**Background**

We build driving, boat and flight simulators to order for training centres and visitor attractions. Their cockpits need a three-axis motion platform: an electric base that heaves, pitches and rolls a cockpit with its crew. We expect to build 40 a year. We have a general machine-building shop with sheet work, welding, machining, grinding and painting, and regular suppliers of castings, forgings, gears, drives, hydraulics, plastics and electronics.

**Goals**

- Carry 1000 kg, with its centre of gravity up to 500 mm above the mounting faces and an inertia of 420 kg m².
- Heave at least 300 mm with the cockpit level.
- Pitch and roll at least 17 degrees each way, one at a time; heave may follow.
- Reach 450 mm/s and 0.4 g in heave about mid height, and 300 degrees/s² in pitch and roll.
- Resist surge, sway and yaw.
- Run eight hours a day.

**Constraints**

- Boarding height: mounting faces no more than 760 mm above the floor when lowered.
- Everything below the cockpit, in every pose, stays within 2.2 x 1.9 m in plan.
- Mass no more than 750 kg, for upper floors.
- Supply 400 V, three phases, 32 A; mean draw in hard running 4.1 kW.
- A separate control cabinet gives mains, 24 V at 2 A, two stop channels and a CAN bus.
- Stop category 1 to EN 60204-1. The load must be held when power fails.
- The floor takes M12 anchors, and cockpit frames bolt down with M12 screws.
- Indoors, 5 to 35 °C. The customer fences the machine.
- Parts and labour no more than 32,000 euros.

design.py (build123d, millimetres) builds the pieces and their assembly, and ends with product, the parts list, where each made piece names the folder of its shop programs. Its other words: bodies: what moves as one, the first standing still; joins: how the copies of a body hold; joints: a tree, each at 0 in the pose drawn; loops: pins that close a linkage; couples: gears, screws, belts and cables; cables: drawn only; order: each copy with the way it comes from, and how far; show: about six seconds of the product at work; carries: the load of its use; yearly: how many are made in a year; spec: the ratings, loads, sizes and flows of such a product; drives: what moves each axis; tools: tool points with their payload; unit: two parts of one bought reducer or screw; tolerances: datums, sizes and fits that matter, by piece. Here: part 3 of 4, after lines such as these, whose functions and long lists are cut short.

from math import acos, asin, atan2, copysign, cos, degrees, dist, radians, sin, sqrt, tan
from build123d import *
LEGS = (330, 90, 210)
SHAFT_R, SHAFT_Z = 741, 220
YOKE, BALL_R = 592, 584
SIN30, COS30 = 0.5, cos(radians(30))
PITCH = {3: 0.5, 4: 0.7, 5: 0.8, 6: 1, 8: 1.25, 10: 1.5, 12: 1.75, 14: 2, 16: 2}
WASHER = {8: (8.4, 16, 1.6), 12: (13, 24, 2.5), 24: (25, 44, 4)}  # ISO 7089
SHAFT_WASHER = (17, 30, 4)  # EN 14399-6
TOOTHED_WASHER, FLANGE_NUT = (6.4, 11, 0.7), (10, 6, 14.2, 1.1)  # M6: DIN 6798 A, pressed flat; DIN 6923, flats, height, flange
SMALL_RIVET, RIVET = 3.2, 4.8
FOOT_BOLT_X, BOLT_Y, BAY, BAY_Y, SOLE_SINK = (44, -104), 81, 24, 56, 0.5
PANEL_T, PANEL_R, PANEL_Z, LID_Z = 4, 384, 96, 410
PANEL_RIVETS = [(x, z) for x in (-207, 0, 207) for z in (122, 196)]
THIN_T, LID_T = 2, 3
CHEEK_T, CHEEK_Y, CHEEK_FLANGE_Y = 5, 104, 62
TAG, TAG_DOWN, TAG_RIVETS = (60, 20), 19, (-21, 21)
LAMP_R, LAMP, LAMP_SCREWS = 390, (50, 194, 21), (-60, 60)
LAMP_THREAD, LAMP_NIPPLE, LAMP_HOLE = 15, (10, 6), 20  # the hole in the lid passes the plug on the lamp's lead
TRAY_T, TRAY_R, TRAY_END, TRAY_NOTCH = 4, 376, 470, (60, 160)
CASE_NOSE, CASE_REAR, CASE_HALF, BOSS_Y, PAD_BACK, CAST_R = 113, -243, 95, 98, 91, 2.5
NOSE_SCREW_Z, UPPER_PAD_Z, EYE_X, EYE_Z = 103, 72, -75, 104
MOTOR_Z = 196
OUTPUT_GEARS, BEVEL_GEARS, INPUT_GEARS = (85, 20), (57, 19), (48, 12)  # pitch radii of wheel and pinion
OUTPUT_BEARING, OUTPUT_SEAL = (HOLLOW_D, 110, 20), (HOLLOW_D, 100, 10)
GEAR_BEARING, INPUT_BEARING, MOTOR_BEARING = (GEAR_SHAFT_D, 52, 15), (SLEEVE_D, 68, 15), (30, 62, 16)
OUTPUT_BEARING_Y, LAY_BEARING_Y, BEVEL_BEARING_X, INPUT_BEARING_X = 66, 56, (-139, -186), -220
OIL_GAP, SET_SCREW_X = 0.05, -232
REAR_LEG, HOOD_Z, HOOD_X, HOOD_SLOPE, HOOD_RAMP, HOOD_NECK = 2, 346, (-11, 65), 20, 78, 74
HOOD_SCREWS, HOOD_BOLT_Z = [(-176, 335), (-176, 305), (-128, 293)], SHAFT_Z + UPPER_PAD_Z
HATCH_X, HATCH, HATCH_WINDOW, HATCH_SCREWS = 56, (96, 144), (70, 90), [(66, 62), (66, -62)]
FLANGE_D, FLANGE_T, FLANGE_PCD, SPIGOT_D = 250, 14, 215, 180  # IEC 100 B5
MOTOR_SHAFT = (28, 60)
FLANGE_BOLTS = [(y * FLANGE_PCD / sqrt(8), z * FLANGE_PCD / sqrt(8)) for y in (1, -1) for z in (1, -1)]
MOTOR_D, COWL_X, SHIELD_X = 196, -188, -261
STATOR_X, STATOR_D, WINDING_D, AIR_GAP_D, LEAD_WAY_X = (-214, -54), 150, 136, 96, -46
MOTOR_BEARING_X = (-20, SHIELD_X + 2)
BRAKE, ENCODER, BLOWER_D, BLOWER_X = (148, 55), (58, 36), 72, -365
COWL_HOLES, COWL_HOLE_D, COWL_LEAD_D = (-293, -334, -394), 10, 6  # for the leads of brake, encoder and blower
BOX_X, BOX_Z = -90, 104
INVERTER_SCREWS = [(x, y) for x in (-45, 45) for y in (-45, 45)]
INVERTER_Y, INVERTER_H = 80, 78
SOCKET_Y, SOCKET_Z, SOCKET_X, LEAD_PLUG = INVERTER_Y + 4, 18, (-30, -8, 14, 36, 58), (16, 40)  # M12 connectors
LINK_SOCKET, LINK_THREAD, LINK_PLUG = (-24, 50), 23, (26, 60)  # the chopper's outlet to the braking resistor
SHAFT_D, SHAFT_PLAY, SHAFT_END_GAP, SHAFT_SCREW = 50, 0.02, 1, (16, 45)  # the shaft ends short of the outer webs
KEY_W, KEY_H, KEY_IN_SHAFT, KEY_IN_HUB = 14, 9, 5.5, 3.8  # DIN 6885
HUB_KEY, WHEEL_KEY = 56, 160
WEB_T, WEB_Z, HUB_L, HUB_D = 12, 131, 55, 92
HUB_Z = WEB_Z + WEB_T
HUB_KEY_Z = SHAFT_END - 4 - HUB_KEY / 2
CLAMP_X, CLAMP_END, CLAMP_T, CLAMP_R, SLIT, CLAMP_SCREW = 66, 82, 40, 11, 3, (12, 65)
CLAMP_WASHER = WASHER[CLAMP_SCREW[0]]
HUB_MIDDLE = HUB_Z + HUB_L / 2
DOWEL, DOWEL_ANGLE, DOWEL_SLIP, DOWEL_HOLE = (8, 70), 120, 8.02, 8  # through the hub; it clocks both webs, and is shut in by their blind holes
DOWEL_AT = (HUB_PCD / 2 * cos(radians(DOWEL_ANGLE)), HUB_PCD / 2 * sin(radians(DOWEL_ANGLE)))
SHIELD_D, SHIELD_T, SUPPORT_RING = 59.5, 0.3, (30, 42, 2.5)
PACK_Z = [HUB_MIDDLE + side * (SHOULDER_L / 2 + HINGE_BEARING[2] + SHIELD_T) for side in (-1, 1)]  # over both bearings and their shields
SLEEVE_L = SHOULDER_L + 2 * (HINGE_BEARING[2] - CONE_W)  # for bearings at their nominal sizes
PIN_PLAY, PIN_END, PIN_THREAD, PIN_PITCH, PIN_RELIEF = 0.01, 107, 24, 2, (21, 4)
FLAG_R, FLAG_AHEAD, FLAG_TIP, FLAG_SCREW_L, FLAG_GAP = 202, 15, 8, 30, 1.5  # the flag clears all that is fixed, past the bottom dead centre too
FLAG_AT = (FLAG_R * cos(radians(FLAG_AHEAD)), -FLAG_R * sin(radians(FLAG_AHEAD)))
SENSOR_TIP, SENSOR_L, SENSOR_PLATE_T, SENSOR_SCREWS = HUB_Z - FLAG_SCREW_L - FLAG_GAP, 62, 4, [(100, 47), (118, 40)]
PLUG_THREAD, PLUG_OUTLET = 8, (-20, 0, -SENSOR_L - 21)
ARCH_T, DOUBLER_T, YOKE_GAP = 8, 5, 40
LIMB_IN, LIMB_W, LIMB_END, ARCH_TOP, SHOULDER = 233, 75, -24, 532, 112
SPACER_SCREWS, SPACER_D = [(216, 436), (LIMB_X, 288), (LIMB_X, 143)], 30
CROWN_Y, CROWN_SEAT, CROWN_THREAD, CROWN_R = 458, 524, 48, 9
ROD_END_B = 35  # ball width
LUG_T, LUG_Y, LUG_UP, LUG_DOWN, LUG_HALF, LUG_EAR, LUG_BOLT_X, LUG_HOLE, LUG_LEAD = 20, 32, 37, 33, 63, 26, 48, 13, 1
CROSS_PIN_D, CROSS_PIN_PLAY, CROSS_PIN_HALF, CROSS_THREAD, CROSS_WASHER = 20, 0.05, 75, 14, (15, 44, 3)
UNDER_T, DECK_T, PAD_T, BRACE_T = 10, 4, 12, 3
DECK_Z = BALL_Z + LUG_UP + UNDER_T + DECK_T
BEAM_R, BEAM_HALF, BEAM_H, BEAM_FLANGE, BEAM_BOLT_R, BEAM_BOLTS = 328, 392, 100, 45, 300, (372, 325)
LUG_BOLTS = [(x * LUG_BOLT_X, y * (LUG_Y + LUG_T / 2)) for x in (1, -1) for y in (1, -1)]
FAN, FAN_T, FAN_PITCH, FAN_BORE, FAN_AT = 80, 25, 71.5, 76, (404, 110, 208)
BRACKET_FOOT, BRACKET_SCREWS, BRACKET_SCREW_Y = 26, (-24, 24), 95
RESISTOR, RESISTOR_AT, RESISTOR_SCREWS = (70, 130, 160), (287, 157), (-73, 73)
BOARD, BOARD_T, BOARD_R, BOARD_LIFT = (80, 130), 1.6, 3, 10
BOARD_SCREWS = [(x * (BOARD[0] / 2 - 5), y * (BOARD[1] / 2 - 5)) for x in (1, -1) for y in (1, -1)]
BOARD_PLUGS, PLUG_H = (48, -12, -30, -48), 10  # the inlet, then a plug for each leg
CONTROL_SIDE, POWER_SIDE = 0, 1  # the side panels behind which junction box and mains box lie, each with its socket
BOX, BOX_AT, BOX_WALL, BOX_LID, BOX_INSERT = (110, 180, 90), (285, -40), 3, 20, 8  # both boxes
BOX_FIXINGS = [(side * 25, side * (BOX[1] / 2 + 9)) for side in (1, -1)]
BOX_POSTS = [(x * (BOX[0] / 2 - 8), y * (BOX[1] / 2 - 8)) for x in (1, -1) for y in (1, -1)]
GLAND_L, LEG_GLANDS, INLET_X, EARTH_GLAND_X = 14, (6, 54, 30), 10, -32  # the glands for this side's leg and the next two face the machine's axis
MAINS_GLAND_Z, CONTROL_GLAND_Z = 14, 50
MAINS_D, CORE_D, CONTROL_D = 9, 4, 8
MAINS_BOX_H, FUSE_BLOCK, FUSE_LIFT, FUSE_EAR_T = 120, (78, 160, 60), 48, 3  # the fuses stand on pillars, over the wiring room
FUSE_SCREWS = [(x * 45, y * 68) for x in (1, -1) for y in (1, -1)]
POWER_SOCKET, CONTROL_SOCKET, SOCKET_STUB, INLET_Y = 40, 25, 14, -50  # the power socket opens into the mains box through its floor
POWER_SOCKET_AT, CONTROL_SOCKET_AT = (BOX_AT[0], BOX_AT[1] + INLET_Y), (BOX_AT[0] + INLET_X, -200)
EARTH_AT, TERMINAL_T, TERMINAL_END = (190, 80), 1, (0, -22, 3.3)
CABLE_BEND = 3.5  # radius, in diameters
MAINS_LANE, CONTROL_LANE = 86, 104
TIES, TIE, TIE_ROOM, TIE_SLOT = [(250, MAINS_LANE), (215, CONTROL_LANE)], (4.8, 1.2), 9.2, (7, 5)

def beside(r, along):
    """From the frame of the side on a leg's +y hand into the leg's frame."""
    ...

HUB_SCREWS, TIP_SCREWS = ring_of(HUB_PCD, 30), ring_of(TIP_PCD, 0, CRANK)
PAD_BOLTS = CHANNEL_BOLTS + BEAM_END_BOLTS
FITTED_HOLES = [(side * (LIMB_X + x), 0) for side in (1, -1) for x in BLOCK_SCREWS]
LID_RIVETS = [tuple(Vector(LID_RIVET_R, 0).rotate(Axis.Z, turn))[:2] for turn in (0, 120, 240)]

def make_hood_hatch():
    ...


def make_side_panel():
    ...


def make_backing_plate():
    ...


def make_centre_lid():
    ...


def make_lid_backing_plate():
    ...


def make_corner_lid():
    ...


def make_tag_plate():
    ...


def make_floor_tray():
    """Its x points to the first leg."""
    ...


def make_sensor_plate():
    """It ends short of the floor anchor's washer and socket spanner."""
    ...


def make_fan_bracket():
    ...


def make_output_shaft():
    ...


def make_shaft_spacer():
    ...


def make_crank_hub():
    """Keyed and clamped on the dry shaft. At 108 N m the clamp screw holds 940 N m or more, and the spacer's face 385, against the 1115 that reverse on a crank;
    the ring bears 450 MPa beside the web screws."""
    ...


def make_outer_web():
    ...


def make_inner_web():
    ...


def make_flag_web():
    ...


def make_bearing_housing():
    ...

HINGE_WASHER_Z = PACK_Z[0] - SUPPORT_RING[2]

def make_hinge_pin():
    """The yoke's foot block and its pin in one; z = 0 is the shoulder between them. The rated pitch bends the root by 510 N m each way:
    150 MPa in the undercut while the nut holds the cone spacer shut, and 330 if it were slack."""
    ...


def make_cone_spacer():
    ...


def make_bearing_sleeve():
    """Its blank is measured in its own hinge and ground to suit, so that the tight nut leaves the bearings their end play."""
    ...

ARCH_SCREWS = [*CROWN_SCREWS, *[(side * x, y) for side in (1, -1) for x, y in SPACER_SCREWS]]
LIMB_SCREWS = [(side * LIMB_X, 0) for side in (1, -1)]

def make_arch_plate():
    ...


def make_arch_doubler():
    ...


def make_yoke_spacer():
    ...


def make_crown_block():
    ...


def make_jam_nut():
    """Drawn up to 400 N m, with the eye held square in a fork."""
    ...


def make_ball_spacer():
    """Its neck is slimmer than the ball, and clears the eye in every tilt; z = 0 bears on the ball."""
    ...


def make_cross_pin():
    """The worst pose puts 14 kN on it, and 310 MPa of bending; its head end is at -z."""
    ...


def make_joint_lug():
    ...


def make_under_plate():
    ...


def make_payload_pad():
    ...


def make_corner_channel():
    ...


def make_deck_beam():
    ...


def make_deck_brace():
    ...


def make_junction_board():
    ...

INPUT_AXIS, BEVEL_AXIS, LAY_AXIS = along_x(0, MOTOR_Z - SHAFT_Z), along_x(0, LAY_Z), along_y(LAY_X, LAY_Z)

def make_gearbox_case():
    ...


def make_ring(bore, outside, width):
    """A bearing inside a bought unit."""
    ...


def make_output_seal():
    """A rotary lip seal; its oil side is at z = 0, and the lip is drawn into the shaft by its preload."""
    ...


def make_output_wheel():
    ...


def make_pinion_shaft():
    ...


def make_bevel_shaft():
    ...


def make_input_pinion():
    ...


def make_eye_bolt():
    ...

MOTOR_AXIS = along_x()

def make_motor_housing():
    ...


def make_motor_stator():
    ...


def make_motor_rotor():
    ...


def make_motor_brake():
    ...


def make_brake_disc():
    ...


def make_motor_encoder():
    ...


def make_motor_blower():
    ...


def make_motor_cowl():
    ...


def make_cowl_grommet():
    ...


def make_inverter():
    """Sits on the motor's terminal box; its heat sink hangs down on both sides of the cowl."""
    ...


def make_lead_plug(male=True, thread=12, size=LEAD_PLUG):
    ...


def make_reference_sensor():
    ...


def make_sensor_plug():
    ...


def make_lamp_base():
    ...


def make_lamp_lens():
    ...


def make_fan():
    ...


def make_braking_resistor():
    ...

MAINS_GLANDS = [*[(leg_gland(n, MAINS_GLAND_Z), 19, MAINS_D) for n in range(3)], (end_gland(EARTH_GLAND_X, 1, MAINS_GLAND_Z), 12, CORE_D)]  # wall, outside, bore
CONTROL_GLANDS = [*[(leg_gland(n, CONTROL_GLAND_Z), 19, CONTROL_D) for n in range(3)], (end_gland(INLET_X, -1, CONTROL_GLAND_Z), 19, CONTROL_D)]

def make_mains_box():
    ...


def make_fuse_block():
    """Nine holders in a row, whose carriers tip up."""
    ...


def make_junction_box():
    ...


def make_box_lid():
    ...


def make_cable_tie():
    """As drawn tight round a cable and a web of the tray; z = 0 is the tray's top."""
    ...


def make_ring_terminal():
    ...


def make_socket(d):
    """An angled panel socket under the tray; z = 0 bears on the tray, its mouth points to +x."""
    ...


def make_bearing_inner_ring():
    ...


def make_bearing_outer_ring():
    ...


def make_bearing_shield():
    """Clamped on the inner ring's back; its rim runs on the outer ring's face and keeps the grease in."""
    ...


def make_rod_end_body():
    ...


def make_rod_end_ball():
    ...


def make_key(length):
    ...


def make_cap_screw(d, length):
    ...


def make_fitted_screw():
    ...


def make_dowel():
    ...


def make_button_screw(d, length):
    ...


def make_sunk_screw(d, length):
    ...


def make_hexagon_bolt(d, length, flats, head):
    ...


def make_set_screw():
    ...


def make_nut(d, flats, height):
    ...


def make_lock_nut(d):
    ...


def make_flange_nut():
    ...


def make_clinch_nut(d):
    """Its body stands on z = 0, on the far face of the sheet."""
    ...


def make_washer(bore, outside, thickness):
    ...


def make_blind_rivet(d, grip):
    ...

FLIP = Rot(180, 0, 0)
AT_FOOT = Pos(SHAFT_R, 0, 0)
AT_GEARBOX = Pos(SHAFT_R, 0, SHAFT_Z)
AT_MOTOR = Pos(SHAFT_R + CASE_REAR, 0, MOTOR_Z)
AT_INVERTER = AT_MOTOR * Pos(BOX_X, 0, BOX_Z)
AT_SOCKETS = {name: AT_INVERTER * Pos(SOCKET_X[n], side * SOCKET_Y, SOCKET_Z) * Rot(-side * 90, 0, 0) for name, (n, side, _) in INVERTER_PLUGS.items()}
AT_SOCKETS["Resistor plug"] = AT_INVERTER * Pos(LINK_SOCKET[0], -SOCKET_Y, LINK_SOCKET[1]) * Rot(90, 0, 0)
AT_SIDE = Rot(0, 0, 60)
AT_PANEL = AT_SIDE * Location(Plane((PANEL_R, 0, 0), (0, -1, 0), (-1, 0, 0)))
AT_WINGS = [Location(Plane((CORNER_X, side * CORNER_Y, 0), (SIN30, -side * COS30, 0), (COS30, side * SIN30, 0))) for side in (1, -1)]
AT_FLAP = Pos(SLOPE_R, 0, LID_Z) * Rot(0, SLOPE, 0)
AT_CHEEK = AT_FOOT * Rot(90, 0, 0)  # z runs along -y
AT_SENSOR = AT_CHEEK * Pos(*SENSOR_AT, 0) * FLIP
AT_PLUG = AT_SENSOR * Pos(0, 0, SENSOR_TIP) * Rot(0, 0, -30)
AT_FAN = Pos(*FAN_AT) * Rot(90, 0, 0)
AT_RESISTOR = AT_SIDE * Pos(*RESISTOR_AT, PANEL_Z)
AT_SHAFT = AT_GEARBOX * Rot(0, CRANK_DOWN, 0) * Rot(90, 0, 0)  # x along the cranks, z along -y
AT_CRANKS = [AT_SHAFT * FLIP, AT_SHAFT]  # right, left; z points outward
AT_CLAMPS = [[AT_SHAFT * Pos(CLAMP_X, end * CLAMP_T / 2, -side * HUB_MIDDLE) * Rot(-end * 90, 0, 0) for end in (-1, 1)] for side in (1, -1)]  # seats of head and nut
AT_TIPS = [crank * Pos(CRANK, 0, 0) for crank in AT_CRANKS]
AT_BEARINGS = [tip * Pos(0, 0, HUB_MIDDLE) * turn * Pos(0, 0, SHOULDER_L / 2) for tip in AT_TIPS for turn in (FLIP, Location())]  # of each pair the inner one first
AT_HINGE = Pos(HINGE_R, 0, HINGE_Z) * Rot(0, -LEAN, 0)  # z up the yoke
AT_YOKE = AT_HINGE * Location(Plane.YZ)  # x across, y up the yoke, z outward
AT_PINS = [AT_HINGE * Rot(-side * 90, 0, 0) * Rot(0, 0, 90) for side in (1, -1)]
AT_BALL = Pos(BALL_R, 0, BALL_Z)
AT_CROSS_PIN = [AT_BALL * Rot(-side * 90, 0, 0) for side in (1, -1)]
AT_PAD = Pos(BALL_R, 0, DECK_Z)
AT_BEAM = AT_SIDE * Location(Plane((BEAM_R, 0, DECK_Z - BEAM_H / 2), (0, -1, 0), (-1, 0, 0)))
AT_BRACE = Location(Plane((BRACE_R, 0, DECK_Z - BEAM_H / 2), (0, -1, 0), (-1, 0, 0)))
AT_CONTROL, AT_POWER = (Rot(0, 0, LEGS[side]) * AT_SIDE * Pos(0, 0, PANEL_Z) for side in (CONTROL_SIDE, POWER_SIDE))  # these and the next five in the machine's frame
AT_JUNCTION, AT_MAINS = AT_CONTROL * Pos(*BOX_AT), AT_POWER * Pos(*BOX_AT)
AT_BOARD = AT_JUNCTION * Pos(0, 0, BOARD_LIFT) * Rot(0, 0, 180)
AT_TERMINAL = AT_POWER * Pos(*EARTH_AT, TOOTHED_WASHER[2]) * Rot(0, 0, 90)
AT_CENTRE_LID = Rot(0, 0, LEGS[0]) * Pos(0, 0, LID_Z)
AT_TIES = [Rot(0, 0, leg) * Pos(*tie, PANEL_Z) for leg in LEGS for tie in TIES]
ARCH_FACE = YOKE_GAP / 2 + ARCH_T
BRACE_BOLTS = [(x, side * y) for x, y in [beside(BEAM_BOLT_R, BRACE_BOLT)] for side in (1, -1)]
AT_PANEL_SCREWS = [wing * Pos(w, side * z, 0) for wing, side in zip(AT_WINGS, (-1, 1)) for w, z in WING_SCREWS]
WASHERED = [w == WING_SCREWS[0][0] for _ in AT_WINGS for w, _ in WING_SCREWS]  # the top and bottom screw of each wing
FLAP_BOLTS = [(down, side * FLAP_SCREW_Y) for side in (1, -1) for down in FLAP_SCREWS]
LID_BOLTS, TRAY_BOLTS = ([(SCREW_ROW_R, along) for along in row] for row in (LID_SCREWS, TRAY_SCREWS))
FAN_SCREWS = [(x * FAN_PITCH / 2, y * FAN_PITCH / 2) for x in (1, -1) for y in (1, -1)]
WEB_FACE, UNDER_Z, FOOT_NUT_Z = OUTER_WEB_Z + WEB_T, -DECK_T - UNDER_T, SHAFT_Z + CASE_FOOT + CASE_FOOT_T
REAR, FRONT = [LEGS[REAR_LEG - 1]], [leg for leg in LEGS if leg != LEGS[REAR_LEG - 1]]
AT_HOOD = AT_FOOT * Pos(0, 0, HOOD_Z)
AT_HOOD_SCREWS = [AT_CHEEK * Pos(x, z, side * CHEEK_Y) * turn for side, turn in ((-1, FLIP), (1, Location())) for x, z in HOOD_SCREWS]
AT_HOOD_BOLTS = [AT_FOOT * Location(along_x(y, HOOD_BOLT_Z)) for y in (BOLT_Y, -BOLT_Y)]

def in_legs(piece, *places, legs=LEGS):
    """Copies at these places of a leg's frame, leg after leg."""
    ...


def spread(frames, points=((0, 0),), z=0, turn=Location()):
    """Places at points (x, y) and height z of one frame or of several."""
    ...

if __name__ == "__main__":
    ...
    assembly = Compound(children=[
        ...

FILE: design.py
        *in_legs(make_lock_nut(16), *spread(AT_HOOD_BOLTS, z=PAD_BACK, turn=FLIP), legs=REAR),  # Hood bolt nut
        *in_legs(make_hood_hatch(), AT_HOOD * Pos(0, 0, THIN_T), legs=REAR),  # Hood hatch
        *in_legs(make_cap_screw(5, 8), *spread(AT_HOOD, HATCH_SCREWS, 2 * THIN_T), legs=REAR),  # Hatch screw
        *in_legs(make_cap_screw(16, 25), *spread(AT_FOOT * Location(Plane.YZ), [(y, NOSE_SCREW_Z) for y in (BOLT_Y, -BOLT_Y)], CASE_NOSE + CHEEK_T)),  # Nose screw with thread lock
        *in_legs(make_sensor_plate(), AT_CHEEK * Pos(0, 0, CHEEK_T - CHEEK_Y)),  # Sensor plate
        *in_legs(make_cap_screw(5, 20), *spread(AT_CHEEK, SENSOR_SCREWS, -CHEEK_Y, FLIP)),  # Sensor plate screw
        *in_legs(make_lock_nut(5), *spread(AT_CHEEK, SENSOR_SCREWS, CHEEK_T + SENSOR_PLATE_T - CHEEK_Y)),  # Sensor plate nut
        *in_legs(make_reference_sensor(), AT_SENSOR * Pos(0, 0, SENSOR_TIP)),  # Reference sensor
        *in_legs(make_nut(12, 17, 4), *[AT_SENSOR * Pos(0, 0, CHEEK_Y - CHEEK_T + z) for z in (0, -SENSOR_PLATE_T - 4)]),  # Sensor nut
        *in_legs(make_sensor_plug(), AT_PLUG),  # Sensor plug
        # gearboxes
        *in_legs(make_gearbox_case(), AT_GEARBOX),  # Gearbox case
        *in_legs(make_ring(*OUTPUT_BEARING), *spread(AT_CRANKS, z=OUTPUT_BEARING_Y)),  # Output bearing
        *in_legs(make_output_seal(), *spread(AT_CRANKS, z=BOSS_Y - OUTPUT_SEAL[2] - 1)),  # Output lip seal
        *in_legs(make_ring(*GEAR_BEARING), *[AT_GEARBOX * Location(LAY_AXIS.offset(y)) for y in (LAY_BEARING_Y, -LAY_BEARING_Y - GEAR_BEARING[2])],
                 *[AT_GEARBOX * Location(BEVEL_AXIS.offset(x)) for x in BEVEL_BEARING_X]),  # Gear bearing
        *in_legs(make_ring(*INPUT_BEARING), AT_GEARBOX * Location(INPUT_AXIS.offset(INPUT_BEARING_X))),  # Input bearing
        *in_legs(make_output_wheel(), AT_SHAFT),  # Output wheel
        *in_legs(make_pinion_shaft(), AT_GEARBOX * Location(LAY_AXIS)),  # Pinion shaft
        *in_legs(make_bevel_shaft(), AT_GEARBOX * Location(BEVEL_AXIS)),  # Bevel shaft
        *in_legs(make_input_pinion(), AT_GEARBOX * Location(INPUT_AXIS)),  # Input pinion
        *in_legs(make_set_screw(), Pos(SHAFT_R + SET_SCREW_X, 0, MOTOR_Z + MOTOR_SHAFT[0] / 2 + 6)),  # Pinion set screw
        *in_legs(make_eye_bolt(), AT_GEARBOX * Pos(EYE_X, 0, EYE_Z)),  # Eye bolt
        # motors
        *in_legs(make_motor_housing(), AT_MOTOR),  # Motor housing
        *in_legs(make_motor_stator(), AT_MOTOR),  # Motor stator
        *in_legs(make_motor_rotor(), AT_MOTOR),  # Motor rotor
        *in_legs(make_ring(*MOTOR_BEARING), *[AT_MOTOR * Location(MOTOR_AXIS.offset(x)) for x in MOTOR_BEARING_X]),  # Motor bearing
        *in_legs(make_motor_brake(), AT_MOTOR),  # Motor brake
        *in_legs(make_brake_disc(), AT_MOTOR),  # Brake disc
        *in_legs(make_motor_encoder(), AT_MOTOR),  # Motor encoder
        *in_legs(make_motor_blower(), AT_MOTOR),  # Motor blower
        *in_legs(make_motor_cowl(), AT_MOTOR),  # Motor cowl
        *in_legs(make_cowl_grommet(), *[AT_MOTOR * Pos(x, -MOTOR_D / 2, 0) * Rot(90, 0, 0) for x in COWL_HOLES]),  # Cowl grommet
        *in_legs(make_cap_screw(12, 30), *spread(AT_MOTOR * Location(MOTOR_AXIS), FLANGE_BOLTS, -FLANGE_T, FLIP)),  # Motor screw
        *in_legs(make_inverter(), AT_INVERTER),  # Inverter
        *in_legs(make_cap_screw(6, 90), *spread(AT_INVERTER, INVERTER_SCREWS, INVERTER_H)),  # Inverter screw
        *in_legs(make_lead_plug(male=False), AT_SOCKETS["Mains plug"]),  # Mains plug
        *in_legs(make_lead_plug(male=False), AT_SOCKETS["Control plug"]),  # Control plug
        *in_legs(make_lead_plug(), AT_SOCKETS["Fan plug"]),  # Fan plug
        *in_legs(make_lead_plug(), AT_SOCKETS["Lamp plug"]),  # Lamp plug
        *in_legs(make_lead_plug(), AT_SOCKETS["Reference plug"]),  # Reference plug
        *in_legs(make_lead_plug(thread=LINK_THREAD, size=LINK_PLUG), AT_SOCKETS["Resistor plug"]),  # Resistor plug
        *in_legs(make_lead_plug(), AT_SOCKETS["Cut-out plug"]),  # Cut-out plug
        *in_legs(make_lead_plug(), AT_SOCKETS["Brake plug"]),  # Brake plug
        *in_legs(make_lead_plug(), AT_SOCKETS["Encoder plug"]),  # Encoder plug
        *in_legs(make_lead_plug(), AT_SOCKETS["Blower plug"]),  # Blower plug
        # panels and lids
        *in_legs(make_side_panel(), AT_PANEL),  # Side panel
        *in_legs(make_washer(*WASHER[8]), *[place for place, washer in zip(AT_PANEL_SCREWS, WASHERED) if washer]),  # Panel washer
        *in_legs(make_cap_screw(8, 16), *[place * Pos(0, 0, WASHER[8][2] if washer else 0) for place, washer in zip(AT_PANEL_SCREWS, WASHERED)]),  # Panel screw
        *in_legs(make_clinch_nut(8), *spread(AT_PANEL_SCREWS, z=-PANEL_T - CHEEK_T, turn=FLIP)),  # Panel nut
        *in_legs(make_backing_plate(), AT_PANEL * Pos(0, 0, PANEL_T)),  # Backing plate
        *in_legs(make_blind_rivet(RIVET, PANEL_T + THIN_T), *spread(AT_PANEL, PANEL_RIVETS, 0, FLIP)),  # Panel rivet
        *in_legs(make_corner_lid(), Pos(0, 0, LID_Z)),  # Corner lid
        AT_CENTRE_LID * make_centre_lid(),  # Centre lid-1
        AT_CENTRE_LID * Pos(0, 0, -THIN_T) * make_lid_backing_plate(),  # Lid backing plate-1
        *[place * make_blind_rivet(RIVET, LID_T + THIN_T) for place in spread(AT_CENTRE_LID, LID_RIVETS, LID_T)],  # Lid rivet
        *in_legs(make_cap_screw(8, 16), *spread(AT_SIDE, LID_BOLTS, LID_Z + LID_T)),  # Lid screw
        *in_legs(make_clinch_nut(8), *spread(AT_SIDE, LID_BOLTS, LID_Z - PANEL_T, FLIP)),  # Lid nut
        *in_legs(make_washer(*WASHER[8]), *spread(AT_FLAP, FLAP_BOLTS, LID_T)),  # Flap washer
        *in_legs(make_cap_screw(8, 16), *spread(AT_FLAP, FLAP_BOLTS, LID_T + WASHER[8][2])),  # Flap screw
        *in_legs(make_clinch_nut(8), *spread(AT_FLAP, FLAP_BOLTS, -CHEEK_T, FLIP)),  # Flap nut
        *in_legs(make_tag_plate(), AT_FLAP * Pos(TAG_DOWN, 0, LID_T)),  # Tag plate
        *in_legs(make_blind_rivet(SMALL_RIVET, LID_T + THIN_T), *spread(AT_FLAP, [(TAG_DOWN, y) for y in TAG_RIVETS], LID_T + THIN_T)),  # Tag rivet
        *in_legs(make_lamp_base(), Pos(LAMP_R, 0, LID_Z + LID_T)),  # Lamp base
        *in_legs(make_lamp_lens(), Pos(LAMP_R, 0, LID_Z + LID_T)),  # Lamp lens
        *in_legs(make_cap_screw(5, 16), *spread(Location(), [(LAMP_R, y) for y in LAMP_SCREWS], LID_Z, FLIP)),  # Lamp screw
        # tray
        Rot(0, 0, LEGS[0]) * Pos(0, 0, PANEL_Z - TRAY_T) * make_floor_tray(),  # Floor tray-1
        *in_legs(make_cap_screw(8, 16), *spread(AT_SIDE, TRAY_BOLTS, PANEL_Z + PANEL_T)),  # Tray screw
        *in_legs(make_clinch_nut(8), *spread(AT_SIDE, TRAY_BOLTS, PANEL_Z - TRAY_T, FLIP)),  # Tray nut
        *in_legs(make_braking_resistor(), AT_RESISTOR),  # Braking resistor
        *in_legs(make_cap_screw(4, 8), *spread(AT_RESISTOR, [(0, y) for y in RESISTOR_SCREWS], 3)),  # Resistor screw
        *in_legs(make_fan_bracket(), AT_FAN * Pos(0, 0, -THIN_T)),  # Fan bracket
        *in_legs(make_cap_screw(4, 8), *spread(Location(), [(FAN_AT[0] + x, BRACKET_SCREW_Y) for x in BRACKET_SCREWS], PANEL_Z + THIN_T)),  # Bracket screw
        *in_legs(make_fan(), AT_FAN * FLIP * Pos(0, 0, THIN_T)),  # Fan
        *in_legs(make_cap_screw(4, 30), *spread(AT_FAN * FLIP, FAN_SCREWS, THIN_T + FAN_T)),  # Fan screw
        *in_legs(make_clinch_nut(4), *spread(AT_FAN, FAN_SCREWS)),  # Fan nut
        AT_JUNCTION * make_junction_box(),  # Junction box-1
        AT_BOARD * make_junction_board(),  # Junction board-1
        *[place * make_cap_screw(3, 6) for place in spread(AT_BOARD, BOARD_SCREWS, BOARD_T)],  # Board screw
        AT_JUNCTION * Pos(0, 0, BOX[2] - BOX_LID) * make_box_lid(),  # Junction box lid-1
        *[place * make_cap_screw(4, 25) for place in spread(AT_JUNCTION, BOX_POSTS, BOX[2]) + spread(AT_MAINS, BOX_POSTS, MAINS_BOX_H)],  # Box lid screw
        AT_MAINS * make_mains_box(),  # Mains box-1
        AT_MAINS * Pos(0, 0, FUSE_LIFT) * make_fuse_block(),  # Fuse block-1
        *[place * make_cap_screw(4, 10) for place in spread(AT_MAINS, FUSE_SCREWS, FUSE_LIFT + FUSE_EAR_T)],  # Fuse block screw
        AT_MAINS * Pos(0, 0, MAINS_BOX_H - BOX_LID) * make_box_lid(),  # Mains box lid-1
        *[place * make_cap_screw(4, 8) for place in spread([AT_JUNCTION, AT_MAINS], BOX_FIXINGS, BOX_WALL)],  # Box screw
        *[place * make_cable_tie() for place in AT_TIES],  # Cable tie
        AT_POWER * Pos(*EARTH_AT) * make_washer(*TOOTHED_WASHER),  # Earth washer-1
        AT_TERMINAL * make_ring_terminal(),  # Earth terminal-1
        AT_TERMINAL * Pos(0, 0, TERMINAL_T) * make_cap_screw(6, 16),  # Earth screw-1
        AT_POWER * Pos(*EARTH_AT, -TRAY_T) * FLIP * make_flange_nut(),  # Earth nut-1
        AT_POWER * Pos(*POWER_SOCKET_AT, -TRAY_T) * make_socket(POWER_SOCKET),  # Power socket-1
        AT_POWER * Pos(*POWER_SOCKET_AT, BOX_WALL) * make_nut(POWER_SOCKET, 46, 5),  # Power socket nut-1
        AT_CONTROL * Pos(*CONTROL_SOCKET_AT, -TRAY_T) * make_socket(CONTROL_SOCKET),  # Control socket-1
        AT_CONTROL * Pos(*CONTROL_SOCKET_AT) * make_nut(CONTROL_SOCKET, 30, 3.5),  # Control socket nut-1
        # shafts and cranks
        *in_legs(make_output_shaft(), AT_SHAFT),  # Output shaft
        *in_legs(make_key(WHEEL_KEY), AT_SHAFT * Pos(KEY_IN_SHAFT - SHAFT_D / 2, 0, 0) * Rot(0, -90, 0)),  # Wheel key
        *in_legs(make_key(HUB_KEY), *spread(AT_CRANKS, [(KEY_IN_SHAFT - SHAFT_D / 2, 0)], HUB_KEY_Z, Rot(0, -90, 0))),  # Hub key
        *in_legs(make_shaft_spacer(), *spread(AT_CRANKS, z=BOSS_Y)),  # Shaft spacer
        *in_legs(make_flag_web(), AT_CRANKS[0] * Pos(0, 0, WEB_Z)),  # Flag web
        *in_legs(make_inner_web(), AT_CRANKS[1] * Pos(0, 0, WEB_Z)),  # Inner web
        *in_legs(make_crank_hub(), *spread(AT_CRANKS, z=HUB_Z)),  # Crank hub
        *in_legs(make_dowel(), *spread(AT_CRANKS, [DOWEL_AT], HUB_MIDDLE - DOWEL[1] / 2)),  # Crank dowel
        *in_legs(make_outer_web(), *spread(AT_CRANKS, z=WEB_FACE, turn=FLIP)),  # Outer web
        *in_legs(make_cap_screw(8, 90), *spread(AT_CRANKS, HUB_SCREWS, WEB_FACE)),  # Hub screw
        *in_legs(make_lock_nut(8), *spread(AT_CRANKS, HUB_SCREWS, WEB_Z, FLIP)),  # Hub nut
        *in_legs(make_washer(*CLAMP_WASHER), *[seat for seats in AT_CLAMPS for seat in seats]),  # Clamp washer
        *in_legs(make_cap_screw(*CLAMP_SCREW), *spread([head for head, _ in AT_CLAMPS], z=CLAMP_WASHER[2])),  # Clamp screw
        *in_legs(make_lock_nut(CLAMP_SCREW[0]), *spread([nut for _, nut in AT_CLAMPS], z=CLAMP_WASHER[2])),  # Clamp nut
        *in_legs(make_washer(*SHAFT_WASHER), *spread(AT_CRANKS, z=WEB_FACE)),  # Shaft washer
        *in_legs(make_cap_screw(*SHAFT_SCREW), *spread(AT_CRANKS, z=WEB_FACE + SHAFT_WASHER[2])),  # Shaft screw
        *in_legs(make_bearing_housing(), *spread(AT_TIPS, z=HUB_MIDDLE)),  # Bearing housing
        *in_legs(make_cap_screw(6, 90), *spread(AT_CRANKS, TIP_SCREWS, WEB_FACE)),  # Tip screw
        *in_legs(make_lock_nut(6), *spread(AT_CRANKS, TIP_SCREWS, WEB_Z, FLIP)),  # Tip nut
        *in_legs(make_hexagon_bolt(6, FLAG_SCREW_L, 10, 4), AT_CRANKS[0] * Pos(*FLAG_AT, HUB_Z)),  # Flag screw
        *in_legs(make_lock_nut(6), AT_CRANKS[0] * Pos(*FLAG_AT, WEB_Z) * FLIP),  # Flag nut
        *in_legs(make_bearing_outer_ring(), *AT_BEARINGS),  # Hinge bearing outer ring
        # yokes
        *in_legs(make_bearing_inner_ring(), *AT_BEARINGS),  # Hinge bearing inner ring
        *in_legs(make_bearing_shield(), *AT_BEARINGS),  # Bearing shield
        *in_legs(make_bearing_sleeve(), *spread(AT_PINS, z=HUB_MIDDLE - SLEEVE_L / 2)),  # Bearing sleeve
        *in_legs(make_cone_spacer(), *spread(AT_PINS, z=PACK_Z[1])),  # Cone spacer
        *in_legs(make_hinge_pin(), *spread(AT_PINS, z=LIMB_IN)),  # Hinge pin
        *in_legs(make_washer(*SUPPORT_RING), *spread(AT_PINS, z=HINGE_WASHER_Z)),  # Support ring
        *in_legs(make_washer(*WASHER[PIN_THREAD]), *spread(AT_PINS, z=HINGE_WASHER_Z, turn=FLIP)),  # Hinge washer
        *in_legs(make_lock_nut(PIN_THREAD), *spread(AT_PINS, z=HINGE_WASHER_Z - WASHER[PIN_THREAD][2], turn=FLIP)),  # Hinge nut
        *in_legs(make_arch_plate(), *[AT_YOKE * Pos(0, 0, z) for z in (-ARCH_FACE, YOKE_GAP / 2)]),  # Arch plate
        *in_legs(make_arch_doubler(), *[AT_YOKE * Pos(0, 0, z) for z in (-ARCH_FACE - DOUBLER_T, ARCH_FACE)]),  # Arch doubler
        *in_legs(make_yoke_spacer(), *spread(AT_YOKE, [(side * x, y) for side in (1, -1) for x, y in SPACER_SCREWS], -YOKE_GAP / 2)),  # Yoke spacer
        *in_legs(make_crown_block(), AT_YOKE * Pos(0, CROWN_Y, -YOKE_GAP / 2)),  # Crown block
        *in_legs(make_cap_screw(10, 80), *spread(AT_YOKE, ARCH_SCREWS + LIMB_SCREWS, ARCH_FACE + DOUBLER_T)),  # Yoke screw
        *in_legs(make_fitted_screw(), *spread(AT_YOKE, FITTED_HOLES, ARCH_FACE)),  # Fitted screw
        *in_legs(make_lock_nut(10), *spread(AT_YOKE, ARCH_SCREWS + LIMB_SCREWS, -ARCH_FACE - DOUBLER_T, FLIP), *spread(AT_YOKE, FITTED_HOLES, -ARCH_FACE, FLIP)),  # Yoke nut
        *in_legs(make_rod_end_body(), AT_HINGE * Pos(0, 0, YOKE)),  # Rod end
        *in_legs(make_jam_nut(), AT_HINGE * Pos(0, 0, CROWN_SEAT)),  # Jam nut
        # deck
        *in_legs(make_rod_end_ball(), AT_BALL),  # Rod end ball
        *in_legs(make_ball_spacer(), *spread(AT_CROSS_PIN, z=ROD_END_B / 2)),  # Ball spacer
        *in_legs(make_cross_pin(), AT_CROSS_PIN[0]),  # Cross pin
        *in_legs(make_washer(*CROSS_WASHER), *spread(AT_CROSS_PIN, z=LUG_Y + LUG_T)),  # Cross pin washer
        *in_legs(make_lock_nut(CROSS_THREAD), *spread(AT_CROSS_PIN, z=LUG_Y + LUG_T + CROSS_WASHER[2])),  # Cross pin nut
        *in_legs(make_joint_lug(), *[AT_BALL * Rot(0, 0, turn) * Rot(90, 0, 0) * Pos(0, 0, -LUG_Y - LUG_T) for turn in (0, 180)]),  # Joint lug
        *in_legs(make_under_plate(), AT_PAD * Pos(0, 0, UNDER_Z)),  # Under plate
        *in_legs(make_corner_channel(), AT_PAD * Pos(0, 0, -DECK_T)),  # Corner channel
        *in_legs(make_payload_pad(), AT_PAD),  # Payload pad
        *in_legs(make_sunk_screw(12, 80), *spread(AT_PAD, LUG_BOLTS, PAD_T)),  # Lug screw
        *in_legs(make_washer(*WASHER[12]), *spread(AT_PAD, LUG_BOLTS, UNDER_Z - LUG_EAR, FLIP)),  # Lug washer
        *in_legs(make_lock_nut(12), *spread(AT_PAD, LUG_BOLTS, UNDER_Z - LUG_EAR - WASHER[12][2], FLIP)),  # Lug nut
        *in_legs(make_sunk_screw(8, 45), *spread(AT_PAD, PAD_BOLTS, PAD_T)),  # Pad screw
        *in_legs(make_washer(*WASHER[8]), *spread(AT_PAD, PAD_BOLTS, UNDER_Z, FLIP)),  # Pad washer
        *in_legs(make_lock_nut(8), *spread(AT_PAD, PAD_BOLTS, UNDER_Z - WASHER[8][2], FLIP)),  # Pad nut
        *in_legs(make_deck_beam(), AT_BEAM),  # Deck beam
        *in_legs(make_deck_brace(), AT_BRACE),  # Deck brace
        *in_legs(make_button_screw(8, 20), *spread(Location(), BRACE_BOLTS, DECK_Z + BRACE_T), *spread(Location(), BRACE_BOLTS, DECK_Z - BEAM_H - BRACE_T, FLIP)),  # Brace screw
        *in_legs(make_lock_nut(8), *spread(Location(), BRACE_BOLTS, DECK_Z - DECK_T, FLIP), *spread(Location(), BRACE_BOLTS, DECK_Z - BEAM_H + DECK_T)),  # Brace nut
    ])


# ================================================================ product
BLACK, GEAR_PAINT, ZINC = "#2b2d2e paint", "#23282e paint", "zinc steel"
S235, S355, C45, ALLOY, FREE_CUTTING = "mild steel S235", "structural steel S355", "steel C45", "alloy steel 42CrMo4", "free-cutting steel 11SMnPb30"
GEARBOX = "helical-bevel gearbox, three stages, i = 51, 2000 N m, 3000 N m peak, low backlash, hollow shaft 50, IEC 100 B5 input, oil-filled"
MOTOR = "asynchronous servo motor 100L B5, long stator, 4 kW, 400 V, 1430 rpm, 26.7 N m, 61 N m peak, with spring brake 40 N m, encoder, thermistors and blower"
WARNING_LAMP = "LED warning lamp, red, 24 V 3 W, with two brass inserts M5"
ROLLER_BEARING = "taper roller bearing 30206, 30 x 62 x 17.25"  # 44 kN static; the worst pose asks 13, and 19 with full heave

HEAVY_ROD_END = "high-misalignment rod end, 27 degrees, reinforced shank M33 x 2, male, right-hand, bore 20, 68 kN, 42CrMo4, thread rolled after tempering"
TOOTHED = "toothed lock washer DIN 6798 A 6.4, zinc plated"
STAGES = [wheel / pinion for wheel, pinion in (OUTPUT_GEARS, BEVEL_GEARS, INPUT_GEARS)]
UP, DOWN, OUT, IN, RIGHT, LEFT = (0, 0, 1), (0, 0, -1), (1, 0, 0), (-1, 0, 0), (0, 1, 0), (0, -1, 0)

# Copies in each leg, where there is more than one. Of a pair, the right one comes first.
IN_A_LEG = {
    "Sole screw": 4, "Bonding washer": 2, "Bonding screw": 2, "Foot bolt": 4, "Foot washer": 4, "Foot nut": 4, "Nose screw with thread lock": 2, "Sensor plate screw": 2, "Sensor plate nut": 2, "Sensor nut": 2,
    "Output bearing": 2, "Output lip seal": 2, "Gear bearing": 4, "Motor bearing": 2, "Cowl grommet": 3, "Motor screw": 4, "Inverter screw": 4,
    "Panel nut": 10, "Lid nut": 9, "Flap nut": 4, "Tray nut": 2, "Fan nut": 4,
    "Panel washer": 4, "Panel screw": 10, "Panel rivet": 6, "Lid screw": 9, "Flap washer": 4, "Flap screw": 4, "Tag rivet": 2, "Lamp screw": 2, "Tray screw": 2,
    "Resistor screw": 2, "Bracket screw": 2, "Fan screw": 4, "Hub key": 2, "Shaft spacer": 2, "Crank hub": 2, "Crank dowel": 2, "Outer web": 2, "Hub screw": 12, "Hub nut": 12,
    "Clamp washer": 4, "Clamp screw": 2, "Clamp nut": 2, "Shaft washer": 2, "Shaft screw": 2, "Bearing housing": 2, "Tip screw": 12, "Tip nut": 12,
    "Hinge bearing outer ring": 4, "Hinge bearing inner ring": 4, "Bearing shield": 4, "Bearing sleeve": 2, "Cone spacer": 2, "Hinge pin": 2, "Support ring": 2, "Hinge washer": 2, "Hinge nut": 2,
    "Arch plate": 2, "Arch doubler": 2, "Yoke spacer": 6, "Yoke screw": 14, "Fitted screw": 4, "Yoke nut": 18, "Ball spacer": 2, "Cross pin washer": 2, "Cross pin nut": 2,
    "Joint lug": 2, "Lug screw": 4, "Lug washer": 4, "Lug nut": 4, "Pad screw": 8, "Pad washer": 8, "Pad nut": 8, "Brace screw": 4, "Brace nut": 4}
GEARBOX_PARTS = ("Gearbox case", "Output bearing", "Output lip seal", "Gear bearing", "Input bearing", "Output wheel", "Pinion shaft", "Bevel shaft", "Input pinion")
MOTOR_PARTS = ("Motor housing", "Motor stator", "Motor rotor", "Motor bearing", "Motor brake", "Brake disc", "Motor encoder", "Motor blower", "Motor cowl", "Cowl grommet")
MOVING = {
    "crank": ("Output shaft", "Output wheel", "Wheel key", "Hub key", "Shaft spacer", "Flag web", "Inner web", "Crank hub", "Outer web", "Hub screw", "Hub nut", "Clamp washer", "Clamp screw", "Clamp nut",
              "Shaft washer", "Shaft screw", "Bearing housing", "Tip screw", "Tip nut", "Flag screw", "Flag nut", "Hinge bearing outer ring", "Crank dowel"),
    "yoke": ("Hinge bearing inner ring", "Bearing shield", "Bearing sleeve", "Cone spacer", "Hinge pin", "Support ring", "Hinge washer", "Hinge nut", "Arch plate", "Arch doubler", "Yoke spacer", "Crown block",
             "Yoke screw", "Fitted screw", "Yoke nut", "Rod end", "Jam nut"),
    "pinion shaft": ("Pinion shaft",), "bevel shaft": ("Bevel shaft",), "rotor": ("Motor rotor", "Brake disc", "Input pinion", "Pinion set screw")}
DECK_PARTS = ("Rod end ball", "Ball spacer", "Cross pin", "Cross pin washer", "Cross pin nut", "Joint lug", "Under plate", "Corner channel", "Payload pad",
              "Lug screw", "Lug washer", "Lug nut", "Pad screw", "Pad washer", "Pad nut", "Deck beam", "Deck brace", "Brace screw", "Brace nut")
NUMBERS = (1, 2, 3)
CHEEKS = {1: ("Right cheek-1", "Left cheek-1"), 2: ("Right rear cheek-1", "Left rear cheek-1"), 3: ("Right cheek-2", "Left cheek-2")}


def numbered(name, count):
    return [f"{name}-{n + 1}" for n in range(count)]


CABLE_TIES, HOOD_NUTS = numbered("Cable tie", len(AT_TIES)), numbered("Hood nut", len(AT_HOOD_SCREWS) + len(HATCH_SCREWS))


def copies(leg, *names):
    return [f"{name}-{(leg - 1) * count + n + 1}" for name in names for count in [IN_A_LEG.get(name, 1)] for n in range(count)]


def in_all_legs(*names):
    return [copy for leg in NUMBERS for copy in copies(leg, *names)]


def half(leg, name, side):
    """The right (0) or left (1) half of a leg's copies."""
    both = copies(leg, name)
    return both[side * len(both) // 2:(side + 1) * len(both) // 2]


def point(leg, place, frame=Location()):
    return [round(v, 3) for v in (Rot(0, 0, LEGS[leg - 1]) * frame * Pos(*place)).position]


def way(leg, direction, frame=Location()):
    turn = Rot(0, 0, LEGS[leg - 1]) * frame
    return [round(v, 6) for v in (turn * Pos(*direction)).position - turn.position]


def put(leg, what, direction, travel, frame=Location()):
    return {"put": copies(leg, what) if isinstance(what, str) else what, "from": way(leg, direction, frame), "travel": travel}


def fit(leg, name, steps, direction, travel, frame=Location()):
    """A group that is built aside and then put in."""
    return [{"group": name, "steps": steps}, put(leg, [f"@{name}"], direction, travel, frame)]


def made(name, material, finish=BLACK, **more):
    return {name: {"folder": name.lower().replace(" ", "_"), "material": material, "finish": finish, **more}}


def bought(name, what, finish=ZINC, material="steel", **more):
    return {name: {"bought": what, "finish": finish, "material": material, **more}}


def thread(d, start, end, male=False, pitch=None):
    return {"male": male, "d": d, "pitch": pitch or PITCH[d], "from": list(start), "to": list(end)}


def clinched(k):
    """Each self-clinching nut of a leg, with the sheet that it is pressed into."""
    seats = [*[(half(k, "Panel nut", side) + half(k, "Flap nut", side), cheek) for side, cheek in enumerate(CHEEKS[k])],
             (copies(k, "Lid nut"), f"Side panel-{k}"), (copies(k, "Tray nut"), "Floor tray-1"), (copies(k, "Fan nut"), f"Fan bracket-{k}"),
             (HOOD_NUTS if k == REAR_LEG else [], "Gearbox hood-1")]
    return [(nut, sheet) for nuts, sheet in seats for nut in nuts]


def hood_steps(k):
    """Those before the cheeks, and those after them."""
    a_side, screws = len(HOOD_SCREWS), numbered("Hood screw", len(AT_HOOD_SCREWS))
    hood = [{"put": ["Gearbox hood-1"]}, put(k, HOOD_NUTS[:a_side], LEFT, 10), put(k, HOOD_NUTS[a_side:2 * a_side], RIGHT, 10), put(k, HOOD_NUTS[2 * a_side:], DOWN, 10),
            put(k, ["Hood hatch-1"], UP, 10), put(k, numbered("Hatch screw", len(HATCH_SCREWS)), UP, 15)]
    nuts = [{"put": [nut], "path": [way(k, (-24, 0, 0)), way(k, (0, y, 0))]} for nut, y in zip(numbered("Hood bolt nut", 2), (60, -60))]
    return ([*fit(k, "hood", hood, UP, 100), put(k, numbered("Hood bolt", 2), OUT, 55), *nuts],
            [put(k, screws[:a_side], RIGHT, 15), put(k, screws[a_side:], LEFT, 15)])


def corner_steps(k):
    foot = [{"put": copies(k, "Sole plate")}, put(k, "Middle plate", UP, 20), put(k, "Sole screw", DOWN, 30), put(k, "Bonding washer", UP, 10), put(k, "Bonding screw", UP, 30),
            put(k, "Foot plate", UP, 30), put(k, "Seat plate", UP, 20)]
    sensor = [{"put": copies(k, "Reference sensor")}, put(k, half(k, "Sensor nut", 1), RIGHT, 30), put(k, "Sensor plate", RIGHT, 30), put(k, half(k, "Sensor nut", 0), RIGHT, 20),
              put(k, "Sensor plug", LEFT, 20)]
    cheeks = [[{"put": [cheek]}, put(k, half(k, "Panel nut", side), DOWN, 10, AT_WINGS[side]), put(k, half(k, "Flap nut", side), DOWN, 10, AT_FLAP)]
              for side, cheek in enumerate(CHEEKS[k])]
    hood, hood_screws = hood_steps(k) if k == REAR_LEG else ([], [])
    return [
        {"put": copies(k, *GEARBOX_PARTS)},
        *fit(k, f"shaft {k}", [{"put": copies(k, "Output shaft")}, put(k, "Wheel key", IN, 20, AT_SHAFT)], RIGHT, 320),
        *[put(k, half(k, "Shaft spacer", side), UP, 110, AT_CRANKS[side]) for side in (0, 1)],
        put(k, "Hub key", IN, 20, AT_SHAFT), put(k, "Eye bolt", UP, 30), *hood,
        *fit(k, f"right cheek {k}", cheeks[0], RIGHT, 160), *fit(k, f"left cheek {k}", cheeks[1], LEFT, 160), put(k, "Nose screw with thread lock", OUT, 40), *hood_screws,
        *fit(k, f"foot {k}", foot, DOWN, 20), put(k, "Foot bolt", DOWN, 90),
        *[{"put": copies(k, name)[side::2], "path": [[0, 0, 25], way(k, (0, y, 0))]} for name in ("Foot washer", "Foot nut") for side, y in enumerate((60, -60))],
        *fit(k, f"sensor {k}", sensor, OUT, 60), put(k, "Sensor plate screw", RIGHT, 25), put(k, "Sensor plate nut", LEFT, 15),
        put(k, copies(k, *MOTOR_PARTS), IN, 80), put(k, "Motor screw", IN, 35), put(k, "Pinion set screw", UP, 130),
        put(k, "Inverter", UP, 60), put(k, "Inverter screw", UP, 100)]


def panel_steps(k):
    panel = [{"put": copies(k, "Side panel")}, put(k, "Lid nut", DOWN, 10), put(k, "Backing plate", IN, 50, AT_SIDE), put(k, "Panel rivet", OUT, 20, AT_SIDE)]
    return fit(k, f"panel {k}", panel, OUT, 150, AT_SIDE)


def tray_steps():
    """The tray is wired on the bench, and then stands on blocks while the base is built round it."""
    steps = [{"put": ["Floor tray-1"]}, put(1, in_all_legs("Tray nut"), DOWN, 10)]
    for k in NUMBERS:
        fan = [{"put": copies(k, "Fan bracket")}, put(k, "Fan nut", LEFT, 10), put(k, "Fan", RIGHT, 20), put(k, "Fan screw", RIGHT, 40)]
        steps += [put(k, "Braking resistor", UP, 20), put(k, "Resistor screw", UP, 170), *fit(k, f"fan {k}", fan, UP, 20), put(k, "Bracket screw", UP, 170)]
    boxes = (["Junction box-1", "Mains box-1"], numbered("Box screw", 2 * len(BOX_FIXINGS)))
    on_top = (["Power socket nut-1", "Control socket nut-1"], ["Fuse block-1"], numbered("Fuse block screw", len(FUSE_SCREWS)), ["Junction board-1"], numbered("Board screw", len(BOARD_SCREWS)),
              ["Junction box lid-1", "Mains box lid-1"], numbered("Box lid screw", 2 * len(BOX_POSTS)), ["Earth washer-1"], ["Earth terminal-1"], ["Earth screw-1"])
    return [*steps, *[put(1, what, UP, 130) for what in boxes], put(1, ["Power socket-1", "Control socket-1"], DOWN, 25),
            *[put(1, what, UP, 130) for what in on_top], put(1, ["Earth nut-1"], DOWN, 20), {"put": CABLE_TIES, "in_place": "tied"}]


def centre_lid_steps():
    lid = [{"put": ["Centre lid-1"]}, put(1, ["Lid backing plate-1"], DOWN, 10), put(1, numbered("Lid rivet", len(LID_RIVETS)), UP, 20)]
    return fit(1, "centre lid", lid, UP, 40)


def lid_steps(k):
    """The lamp's plug is passed down through the lid before the lamp is screwed on, and is plugged in through the open middle."""
    lid = [{"put": copies(k, "Corner lid")}, put(k, copies(k, "Lamp base", "Lamp lens"), UP, 20), put(k, "Lamp screw", DOWN, 20),
           put(k, "Tag plate", UP, 20, AT_FLAP), put(k, "Tag rivet", UP, 20, AT_FLAP)]
    return [*fit(k, f"lid {k}", lid, UP, 100), *[put(k, name, UP, 20, AT_FLAP) for name in ("Flap washer", "Flap screw")],
            {"put": copies(k, "Lamp plug"), "path": [way(k, move) for move in ((0, 15, 0), (0, 0, 30), (-240, 0, 0), (0, 0, 100))]}]


def crank_steps(k, side):
    """The hinge goes together like a wheel's hub: outer rings into the housing, the pin through them from outside, the second inner ring from inside.
    It is first built with the sleeve's blank and its end play is read; the sleeve is then ground to suit, and stays with that hinge. Both times the nut gets 250 N m:
    50 to 61 kN, of which 39 keep the cone spacer shut in the worst pose.
    On the shaft, with both bearing housings on one parallel, the two shaft screws are drawn up in turn, then the clamp screws, and the six web screws last."""
    name, frame = f"{('right', 'left')[side]} crank {k}", AT_CRANKS[side]
    step = lambda what, direction, travel: put(k, half(k, what, side), direction, travel, frame)
    inner = lambda what, direction, travel: put(k, half(k, what, side)[:1], direction, travel, frame)
    outer = lambda what, direction, travel: put(k, half(k, what, side)[1:], direction, travel, frame)
    hub = [{"put": half(k, "Crank hub", side)}, step("Crank dowel", UP, 70)]
    housing = [{"put": half(k, "Bearing housing", side)}, inner("Hinge bearing outer ring", DOWN, 25), outer("Hinge bearing outer ring", UP, 25)]
    pin = [{"put": half(k, "Hinge pin", side)}, step("Cone spacer", DOWN, 130), outer("Bearing shield", DOWN, 100), outer("Hinge bearing inner ring", DOWN, 100), step("Bearing sleeve", DOWN, 90)]
    flag = [] if side else [put(k, "Flag screw", UP, 40, frame), put(k, "Flag nut", DOWN, 30, frame)]
    crank = [{"put": copies(k, ("Flag web", "Inner web")[side])}, *flag, *fit(k, f"hub of {name}", hub, UP, 20, frame), *fit(k, f"housing of {name}", housing, UP, 20, frame),
             step("Outer web", UP, 20), step("Hub screw", UP, 100), step("Hub nut", DOWN, 20), step("Tip screw", UP, 100), step("Tip nut", DOWN, 20),
             put(k, half(k, "Clamp washer", side)[:1], LEFT, 40, AT_SHAFT), put(k, half(k, "Clamp screw", side), LEFT, 80, AT_SHAFT),
             put(k, half(k, "Clamp washer", side)[1:], RIGHT, 40, AT_SHAFT), put(k, half(k, "Clamp nut", side), RIGHT, 40, AT_SHAFT),
             *fit(k, f"pin of {name}", pin, UP, 130, frame), inner("Hinge bearing inner ring", DOWN, 60), inner("Bearing shield", DOWN, 50),
             step("Support ring", DOWN, 40), step("Hinge washer", DOWN, 40), step("Hinge nut", DOWN, 40)]
    return [*fit(k, name, crank, UP, 110, frame), step("Shaft washer", UP, 20), step("Shaft screw", UP, 55)]


def yoke_steps(k):
    """The holes of the fitted screws are reamed through plates and blocks once the plain screws hold the yoke."""
    plates, doublers, screws, nuts = (copies(k, name) for name in ("Arch plate", "Arch doubler", "Yoke screw", "Yoke nut"))
    arch, plain = len(ARCH_SCREWS), len(screws)
    eye = [{"put": copies(k, "Rod end", "Rod end ball")}, put(k, "Jam nut", DOWN, 60, AT_HINGE)]
    yoke = [{"put": doublers[:1]}, *[put(k, what, UP, 50, AT_YOKE) for what in (plates[:1], "Crown block", "Yoke spacer", plates[1:], doublers[1:])],
            put(k, screws[:arch], UP, 90, AT_YOKE), put(k, nuts[:arch], DOWN, 25, AT_YOKE), *fit(k, f"rod end {k}", eye, UP, 50, AT_HINGE)]
    return [*fit(k, f"yoke {k}", yoke, UP, 500, AT_HINGE), put(k, screws[arch:], UP, 90, AT_YOKE), put(k, nuts[arch:plain], DOWN, 25, AT_YOKE),
            put(k, "Fitted screw", UP, 90, AT_YOKE), put(k, nuts[plain:], DOWN, 25, AT_YOKE)]


def pin_steps(k):
    """Each joint is built on its rod end, so that the lugs close on the spacers; the second nut is drawn up last, under the deck, to 100 N m."""
    step = lambda name, side, travel: put(k, half(k, name, side), UP, travel, AT_CROSS_PIN[side])
    pin = [{"put": copies(k, "Cross pin")}, step("Cross pin washer", 1, 30), step("Cross pin nut", 1, 30), *[put(k, half(k, name, 1), RIGHT, 140) for name in ("Joint lug", "Ball spacer")]]
    return [*fit(k, f"cross pin {k}", pin, LEFT, 110), *[step(name, 0, 65) for name in ("Ball spacer", "Joint lug", "Cross pin washer", "Cross pin nut")]]


def deck_steps():
    every = lambda name, direction, travel: put(1, in_all_legs(name), direction, travel)
    steps = [{"put": in_all_legs("Under plate")}, *[put(k, "Deck beam", OUT, 80, AT_SIDE) for k in NUMBERS],
             every("Corner channel", UP, 110), every("Payload pad", UP, 20), every("Pad screw", UP, 50)]
    for k in NUMBERS:
        for name in ("Pad washer", "Pad nut"):
            steps += [put(k, half(k, name, 0), DOWN, 110), {"put": half(k, name, 1), "path": [[0, 0, -25], way(k, (-60, 0, 0))]}]
    for k in NUMBERS:
        steps.append(put(k, "Deck brace", IN, 85))
        for side, z in enumerate((1, -1)):
            steps += [put(k, half(k, "Brace screw", side), (0, 0, z), 30), {"put": half(k, "Brace nut", side), "path": [[0, 0, -25 * z], way(k, (-100, 0, 0))]}]
    return steps


def lug_steps(k):
    return [put(k, "Lug screw", UP, 90), *[step for name in ("Lug washer", "Lug nut") for step in (
        {"put": half(k, name, 0), "path": [[0, 0, -29], way(k, (60, 0, 0))]}, put(k, half(k, name, 1), DOWN, 70))]]


def cable(d, *corners, finish="black rubber"):
    """A cable on the base, straight between its corners and bent round them."""
    corners = [Vector(*corner) for corner in corners]
    ways = [(b - a).normalized() for a, b in zip(corners, corners[1:])]
    through = [(corners[0], ways[0])]
    for corner, before, after in zip(corners[1:], ways, ways[1:]):
        lead = CABLE_BEND * d * tan(radians(before.get_angle(after) / 2))
        through += [(corner - before * lead, before), (corner + after * lead, after)]
    through.append((corners[-1], ways[-1]))
    return {"d": d, "finish": finish, "through": [["base", [round(v, 1) for v in at], [round(v, 3) for v in heading]] for at, heading in through]}


def place_in(frame, *place):
    return tuple((frame * Pos(*place)).position)


def outside(box, wall, beyond=0):
    """A point before a gland's mouth."""
    return place_in(box * Location(wall), 0, 0, GLAND_L + beyond)


def over_board(x, y):
    """From a plug on the board up to the height of the glands, in the junction box's frame."""
    return [place_in(AT_JUNCTION, x, y, z) for z in (BOARD_LIFT + BOARD_T + PLUG_H, CONTROL_GLAND_Z)]


def under_fuses(x, y):
    """From a terminal of the fuse block down to the height of the glands, in the mains box's frame."""
    return [place_in(AT_MAINS, x, y, z) for z in (FUSE_LIFT, MAINS_GLAND_Z)]


def inlet_cables():
    """The power socket's five cores stay inside the mains box."""
    stub, earth_colour = SOCKET_STUB - TRAY_T, "#7fa62b plastic"
    earth = lambda beyond: place_in(AT_TERMINAL, 0, TERMINAL_END[1] - beyond, TERMINAL_END[2])
    cores = [cable(CORE_D, *[place_in(AT_MAINS * Pos(0, INLET_Y) * Rot(0, 0, 72 * n), 9, 0, z) for z in (stub, FUSE_LIFT)], finish=colour)
             for n, colour in enumerate(("brown plastic", "black plastic", "grey plastic", "blue plastic", earth_colour))]
    return [*cores, cable(CONTROL_D, *[place_in(AT_CONTROL, *CONTROL_SOCKET_AT, z) for z in (stub, CONTROL_GLAND_Z)], *over_board(INLET_X, -BOARD_PLUGS[0])[::-1]),
            cable(CORE_D, *under_fuses(EARTH_GLAND_X, FUSE_SCREWS[0][1] + 4), outside(AT_MAINS, MAINS_GLANDS[3][0], 16), earth(15), earth(0), finish=earth_colour)]


def feed(k, side, frame, lane, height):
    """From before a box's gland to a leg's lane: the box's own leg lies beside it, and the others are reached across the middle of the tray."""
    n = (k - 1 - side) % 3
    y = BOX_AT[1] + LEG_GLANDS[n]
    if n == 0:
        return [place_in(frame, (lane - y * SIN30) / COS30, y, height)]
    return [place_in(frame, y, y, height), point(k, (70, lane, PANEL_Z + height))]


def leg_cables(k):
    """Mains and control run along the tray and rise beside the motor; every lead has its plug at the inverter."""
    at = lambda x, y, z: point(k, (x, y, z))
    low, high, on_top = PANEL_Z + TIE_ROOM / 2, MOTOR_Z + BOX_Z + SOCKET_Z, MOTOR_Z + BOX_Z + INVERTER_H + 2.5
    plug_x = {name: frame.position.X for name, frame in AT_SOCKETS.items()}
    to_plug = lambda name, y: [at(plug_x[name], y, high), point(k, (0, 0, LEAD_PLUG[1]), AT_SOCKETS[name])]

    wall = MAINS_GLANDS[(k - 1 - POWER_SIDE) % 3][0]
    mains = [*under_fuses(0, wall.origin.Y), outside(AT_MAINS, wall, 15), *feed(k, POWER_SIDE, AT_POWER, MAINS_LANE, TIE_ROOM / 2)]
    wall = CONTROL_GLANDS[(k - 1 - CONTROL_SIDE) % 3][0]
    outlet = min(BOARD_PLUGS[1:], key=lambda y: abs(y + wall.origin.Y))
    control = [*over_board(0, -outlet), outside(AT_JUNCTION, wall, -GLAND_L - 10), *feed(k, CONTROL_SIDE, AT_CONTROL, CONTROL_LANE, CONTROL_GLAND_Z)]
    fan = [at(plug_x["Fan plug"], FAN_AT[1] + THIN_T + FAN_T / 2, FAN_AT[2] + FAN / 2 + z) for z in (0, 15)]
    lamp = [at(LAMP_R, 0, LID_Z + LID_T - LAMP_NIPPLE[1]), at(LAMP_R, 0, on_top), at(LAMP_R, -65, on_top), *[at(plug_x["Lamp plug"], y, on_top) for y in (-65, 140)]]
    sensor = [point(k, (PLUG_OUTLET[0] - reach, *PLUG_OUTLET[1:]), AT_PLUG) for reach in (0, 10)]
    (resistor_x, resistor_y), winding_x = beside(RESISTOR_AT[0], RESISTOR_AT[1] + 48), SHAFT_R + CASE_REAR + LEAD_WAY_X
    (link_x, link_y), link_z = beside(RESISTOR_AT[0] + 20, RESISTOR_AT[1] + 12), AT_SOCKETS["Resistor plug"].position.Z
    runs = [cable(MAINS_D, *mains, at(305, MAINS_LANE, low), at(305, 160, high), *to_plug("Mains plug", 160)),
            cable(CONTROL_D, *control, at(195, CONTROL_LANE, low), at(275, CONTROL_LANE, low), at(275, 176, high), *to_plug("Control plug", 176)),
            cable(3, *fan, at(plug_x["Fan plug"], 138, high - 25), *to_plug("Fan plug", 138)),
            cable(4, *lamp, *to_plug("Lamp plug", 140)),  # its loop lies on the inverter, and lets the lid rise 150 for the plug
            cable(5, *sensor, at(545, 24, 50), at(505, 70, 74), at(477, 92, 92), at(477, 118, 135), *to_plug("Reference plug", 145)),
            cable(8, at(winding_x, 0, MOTOR_Z + BOX_Z), at(winding_x, 0, MOTOR_Z + WINDING_D / 2)),
            cable(5, *[at(resistor_x, -resistor_y, PANEL_Z + RESISTOR[2] + z) for z in (0, 24)], *to_plug("Cut-out plug", -resistor_y)),
            cable(MAINS_D, at(link_x, -link_y, PANEL_Z + RESISTOR[2]), at(link_x, -link_y, link_z), at(plug_x["Resistor plug"], -link_y, link_z),
                  point(k, (0, 0, LINK_PLUG[1]), AT_SOCKETS["Resistor plug"]))]
    for n, (hole, body, name) in enumerate(zip(COWL_HOLES, (BRAKE[0], ENCODER[0], BLOWER_D), ("Brake plug", "Encoder plug", "Blower plug"))):
        x, y = SHAFT_R + CASE_REAR + hole, -154 - 8 * n
        runs.append(cable(COWL_LEAD_D, at(x, -body / 2, MOTOR_Z), at(x, y, MOTOR_Z), at(x, y, high), *to_plug(name, y)))
    return runs


def held(*features, datums=()):
    """What a piece's drawing holds closer than the general tolerances."""
    return {"general": "ISO 2768-mK", "features": list(features), **({"datums": [list(datum) for datum in datums]} if datums else {})}
